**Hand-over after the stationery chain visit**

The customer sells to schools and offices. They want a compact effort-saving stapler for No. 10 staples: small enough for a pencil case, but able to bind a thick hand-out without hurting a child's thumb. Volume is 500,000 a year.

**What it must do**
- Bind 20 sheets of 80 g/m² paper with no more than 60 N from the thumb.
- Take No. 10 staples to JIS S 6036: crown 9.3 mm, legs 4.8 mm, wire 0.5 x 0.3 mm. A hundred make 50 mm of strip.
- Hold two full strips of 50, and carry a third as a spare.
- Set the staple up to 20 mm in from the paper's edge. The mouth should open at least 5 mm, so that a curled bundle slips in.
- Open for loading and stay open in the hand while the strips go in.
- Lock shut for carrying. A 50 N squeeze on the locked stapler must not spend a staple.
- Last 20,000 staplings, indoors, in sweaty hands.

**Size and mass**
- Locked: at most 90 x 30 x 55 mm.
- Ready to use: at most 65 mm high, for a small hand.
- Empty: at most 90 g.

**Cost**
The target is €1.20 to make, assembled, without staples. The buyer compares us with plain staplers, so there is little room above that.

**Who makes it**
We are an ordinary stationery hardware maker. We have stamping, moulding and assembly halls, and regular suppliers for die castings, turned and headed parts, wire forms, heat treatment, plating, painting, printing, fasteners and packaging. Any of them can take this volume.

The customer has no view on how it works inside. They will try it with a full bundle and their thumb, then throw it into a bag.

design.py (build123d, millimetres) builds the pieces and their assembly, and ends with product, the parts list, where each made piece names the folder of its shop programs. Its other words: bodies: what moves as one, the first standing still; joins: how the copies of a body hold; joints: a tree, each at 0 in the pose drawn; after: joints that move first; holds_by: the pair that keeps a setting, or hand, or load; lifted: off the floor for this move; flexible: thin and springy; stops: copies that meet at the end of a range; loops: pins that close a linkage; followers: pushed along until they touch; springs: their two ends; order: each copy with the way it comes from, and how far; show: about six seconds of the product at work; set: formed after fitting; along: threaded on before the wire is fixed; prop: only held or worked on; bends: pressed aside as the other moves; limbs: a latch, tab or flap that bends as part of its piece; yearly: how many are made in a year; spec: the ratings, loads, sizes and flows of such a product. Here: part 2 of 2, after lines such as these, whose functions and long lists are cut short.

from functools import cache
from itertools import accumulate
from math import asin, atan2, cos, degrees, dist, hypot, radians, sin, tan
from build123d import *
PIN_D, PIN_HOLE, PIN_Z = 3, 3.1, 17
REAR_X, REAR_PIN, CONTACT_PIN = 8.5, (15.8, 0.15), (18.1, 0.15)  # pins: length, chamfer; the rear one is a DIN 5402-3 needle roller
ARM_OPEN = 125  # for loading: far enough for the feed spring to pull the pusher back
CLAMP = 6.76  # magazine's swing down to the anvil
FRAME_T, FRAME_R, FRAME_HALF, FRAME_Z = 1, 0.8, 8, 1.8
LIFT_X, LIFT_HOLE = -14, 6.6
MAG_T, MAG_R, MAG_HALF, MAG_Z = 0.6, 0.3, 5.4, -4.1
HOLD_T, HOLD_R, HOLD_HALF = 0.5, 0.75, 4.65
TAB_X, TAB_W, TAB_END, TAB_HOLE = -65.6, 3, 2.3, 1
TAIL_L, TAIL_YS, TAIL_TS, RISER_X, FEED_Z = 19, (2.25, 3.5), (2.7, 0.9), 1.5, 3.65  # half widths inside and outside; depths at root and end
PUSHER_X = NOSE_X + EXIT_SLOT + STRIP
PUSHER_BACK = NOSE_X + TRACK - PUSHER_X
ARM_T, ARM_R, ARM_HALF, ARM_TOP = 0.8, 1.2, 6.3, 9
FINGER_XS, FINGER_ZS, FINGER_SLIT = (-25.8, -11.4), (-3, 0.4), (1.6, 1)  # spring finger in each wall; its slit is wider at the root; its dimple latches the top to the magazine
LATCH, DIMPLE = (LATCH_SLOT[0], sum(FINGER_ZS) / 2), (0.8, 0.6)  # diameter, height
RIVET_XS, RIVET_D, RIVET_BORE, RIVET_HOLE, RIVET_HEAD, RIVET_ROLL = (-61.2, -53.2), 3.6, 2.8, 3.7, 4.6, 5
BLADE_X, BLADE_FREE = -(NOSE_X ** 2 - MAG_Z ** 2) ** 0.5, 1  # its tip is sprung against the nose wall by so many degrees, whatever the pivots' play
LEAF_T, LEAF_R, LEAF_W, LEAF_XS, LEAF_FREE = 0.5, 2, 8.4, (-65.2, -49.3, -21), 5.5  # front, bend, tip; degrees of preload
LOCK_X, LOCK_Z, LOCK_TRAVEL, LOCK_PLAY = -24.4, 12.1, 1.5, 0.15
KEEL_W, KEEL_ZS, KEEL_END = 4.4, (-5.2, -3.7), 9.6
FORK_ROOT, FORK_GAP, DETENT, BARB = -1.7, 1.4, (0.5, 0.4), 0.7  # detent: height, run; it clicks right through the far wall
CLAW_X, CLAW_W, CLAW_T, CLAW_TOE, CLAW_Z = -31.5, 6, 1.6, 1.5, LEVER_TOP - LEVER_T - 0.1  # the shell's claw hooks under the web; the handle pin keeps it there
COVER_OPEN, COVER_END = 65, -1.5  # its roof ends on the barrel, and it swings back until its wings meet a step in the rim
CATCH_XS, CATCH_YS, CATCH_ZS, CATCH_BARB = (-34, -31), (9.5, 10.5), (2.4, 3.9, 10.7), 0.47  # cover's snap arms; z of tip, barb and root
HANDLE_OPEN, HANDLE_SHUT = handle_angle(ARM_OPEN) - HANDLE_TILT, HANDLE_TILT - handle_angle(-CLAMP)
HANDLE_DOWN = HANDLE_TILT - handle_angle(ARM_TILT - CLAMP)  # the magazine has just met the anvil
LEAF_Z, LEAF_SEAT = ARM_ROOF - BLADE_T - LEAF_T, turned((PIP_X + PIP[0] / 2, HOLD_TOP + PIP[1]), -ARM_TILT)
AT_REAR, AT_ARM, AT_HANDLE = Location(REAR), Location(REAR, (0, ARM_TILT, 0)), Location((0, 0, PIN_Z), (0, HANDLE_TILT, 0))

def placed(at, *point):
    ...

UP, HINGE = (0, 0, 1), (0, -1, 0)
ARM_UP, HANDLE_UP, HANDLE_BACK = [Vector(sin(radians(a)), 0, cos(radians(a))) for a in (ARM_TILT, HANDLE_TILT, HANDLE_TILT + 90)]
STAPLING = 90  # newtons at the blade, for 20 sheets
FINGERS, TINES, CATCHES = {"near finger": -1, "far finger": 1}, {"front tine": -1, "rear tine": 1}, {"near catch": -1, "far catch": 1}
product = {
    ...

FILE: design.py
    "limbs": [
        *[{"name": name, "of": "Driver arm-1", "box": [(FINGER_XS[0] + 0.5, side * 5.7 - 1, FINGER_ZS[0] - 0.5), (FINGER_XS[1] + 0.5, side * 5.7 + 1, FINGER_ZS[1] + 0.5)],
           "at": placed(AT_ARM, FINGER_XS[0] + 0.5, side * (ARM_HALF - ARM_T / 2), LATCH[1]), "axis": tuple(ARM_UP * side), "range": [0, 2.5]} for name, side in FINGERS.items()],
        *[{"name": name, "of": "Lock button-1", "box": [(side * 1.8 - 1.3, FORK_ROOT + 0.1, KEEL_ZS[0] - 0.5), (side * 1.8 + 1.3, KEEL_END + 1, KEEL_ZS[1] + 0.5)],
           "at": (LOCK_X + side * (KEEL_W + FORK_GAP) / 4, FORK_ROOT + 0.1, LOCK_Z + sum(KEEL_ZS) / 2), "axis": (0, 0, side), "range": [0, 2.7]} for name, side in TINES.items()],
        *[{"name": name, "of": "Smoked cover-1", "box": [(CATCH_XS[0] - 0.5, side * 10.2 - 1, 0), (CATCH_XS[1] + 0.5, side * 10.2 + 1, CATCH_ZS[2] - 0.1)],
           "at": placed(AT_HANDLE, sum(CATCH_XS) / 2, side * sum(CATCH_YS) / 2, CATCH_ZS[2] - 0.1), "axis": tuple(HANDLE_BACK * -side), "range": [0, 3.8]} for name, side in CATCHES.items()],
    ],

    "stops": [
        {"joint": "handle", "at": HANDLE_SHUT, "between": ["Driver blade-1", "Base frame-1"]},
        {"joint": "handle", "at": -HANDLE_OPEN, "between": ["Pressing lever-1", "Contact pin-1"]},
        {"joint": "pusher", "at": 0, "between": ["Pusher-1", "Staple strip-1"]},
        {"joint": "pusher", "at": PUSHER_BACK, "between": ["Pusher-1", "Handle pin-1"]},
        {"joint": "lock", "at": 0, "between": ["front tine", "Base frame-1"]},
        {"joint": "lock", "at": LOCK_TRAVEL, "between": ["Lock button-1", "Driver arm-1"]},
        *[{"joint": "cover", "at": at, "between": ["Smoked cover-1", "Handle shell-1"]} for at in (0, -COVER_OPEN)],
    ],
    "bends": [["Return spring-1", "Hold-down-1"]],
    "springs": [
        {"copy": "Return spring-1", "from": ["arm", placed(AT_ARM, RIVET_XS[1] + RIVET_ROLL / 2, 0, LEAF_Z + LEAF_T / 2)], "to": ["hold-down", placed(AT_ARM, LEAF_SEAT[0], 0, LEAF_SEAT[1])]},
        {"copy": "Lift spring-1", "from": ["frame", (LIFT_X, 0, FRAME_Z + FRAME_T)], "to": ["magazine", (LIFT_X, 0, PIN_Z + MAG_Z)]},
        {"copy": "Feed spring-1", "from": ["hold-down", (REAR_X + TAB_X + HOLD_T, 0, PIN_Z + FEED_Z)], "to": ["pusher", (REAR_X + PUSHER_X + TAIL_L, 0, PIN_Z + FEED_Z)]},
    ],
    "order": [
        {"put": ["Base frame-1"]},
        {"put": ["Lock button-1"], "from": (0, -1, 0), "travel": 25},
        {"put": ["Base shell-1"], "from": (0, 0, -1), "travel": 10},
        {"put": ["Lift spring-1"], "from": UP, "travel": 25},
        {"group": "track", "steps": [{"put": ["Magazine-1"]}, {"put": ["Pusher-1"], "from": (1, 0, 0), "travel": 50}]},
        {"put": ["@track"], "from": UP, "travel": 15},
        {"put": ["Staple strip-1"], "from": UP, "travel": 12},
        {"put": ["Feed spring-1"], "from": UP, "travel": 10},  # hooked on the pusher now, and on the tab as the driver comes down
        {"group": "driver", "steps": [
            {"put": ["Driver arm-1"]},
            {"put": ["Driver blade-1"], "from": tuple(-ARM_UP), "travel": 15},
            {"put": ["Return spring-1"], "from": tuple(-ARM_UP), "travel": 15},
            {"put": ["Rivet-1", "Rivet-2"], "from": tuple(ARM_UP), "travel": 5},
            {"put": ["Hold-down-1"], "path": [(2.5, 0, 0), (0, 0, -15)]}]},
        {"put": ["@driver"], "from": UP, "travel": 20},
        {"put": ["Rear pin-1"], "from": (0, 1, 0), "travel": 20},
        {"put": ["Pressing lever-1"], "from": tuple(HANDLE_UP), "travel": 30},
        {"put": ["Contact pin-1"], "from": (0, 1, 0), "travel": 20},
        {"put": ["Handle shell-1"], "path": [tuple(HANDLE_BACK * (CLAW_TOE + 0.15)), tuple(HANDLE_UP * 35)]},
        {"put": ["Staple strip-2"], "from": tuple(HANDLE_UP), "travel": 10},
        {"put": ["Smoked cover-1"], "from": tuple(HANDLE_UP), "travel": 40},
        {"put": ["Handle pin-1"], "from": (0, 1, 0), "travel": 27},
    ],
    "spec": {"size": [80, 25, 58], "grams": 78,
             "work": [{"drive": "handle", "by": "hand", "out": "arm", "travel": ARM_OPEN + CLAMP, "newtons": -STAPLING * BLADE_X}],
             "loads": [{"joint": "handle", "newtons": 60}]},
    "show": [{"move": {"handle": HANDLE_SHUT}, "seconds": 0.8}, {"move": {"handle": 0}, "seconds": 0.6},
             {"move": {"handle": -75}, "seconds": 0.6}, {"move": {"handle": -HANDLE_OPEN, "pusher": PUSHER_BACK}, "seconds": 0.8},
             {"move": {"handle": -75}, "seconds": 0.5}, {"move": {"handle": 0, "pusher": 0}, "seconds": 0.7},
             {"move": {"cover": -COVER_OPEN}, "seconds": 0.6}, {"move": {"cover": 0}, "seconds": 0.5},
             {"move": {"handle": HANDLE_DOWN}, "seconds": 0.6}, {"move": {"lock": LOCK_TRAVEL}, "seconds": 0.4}],
}
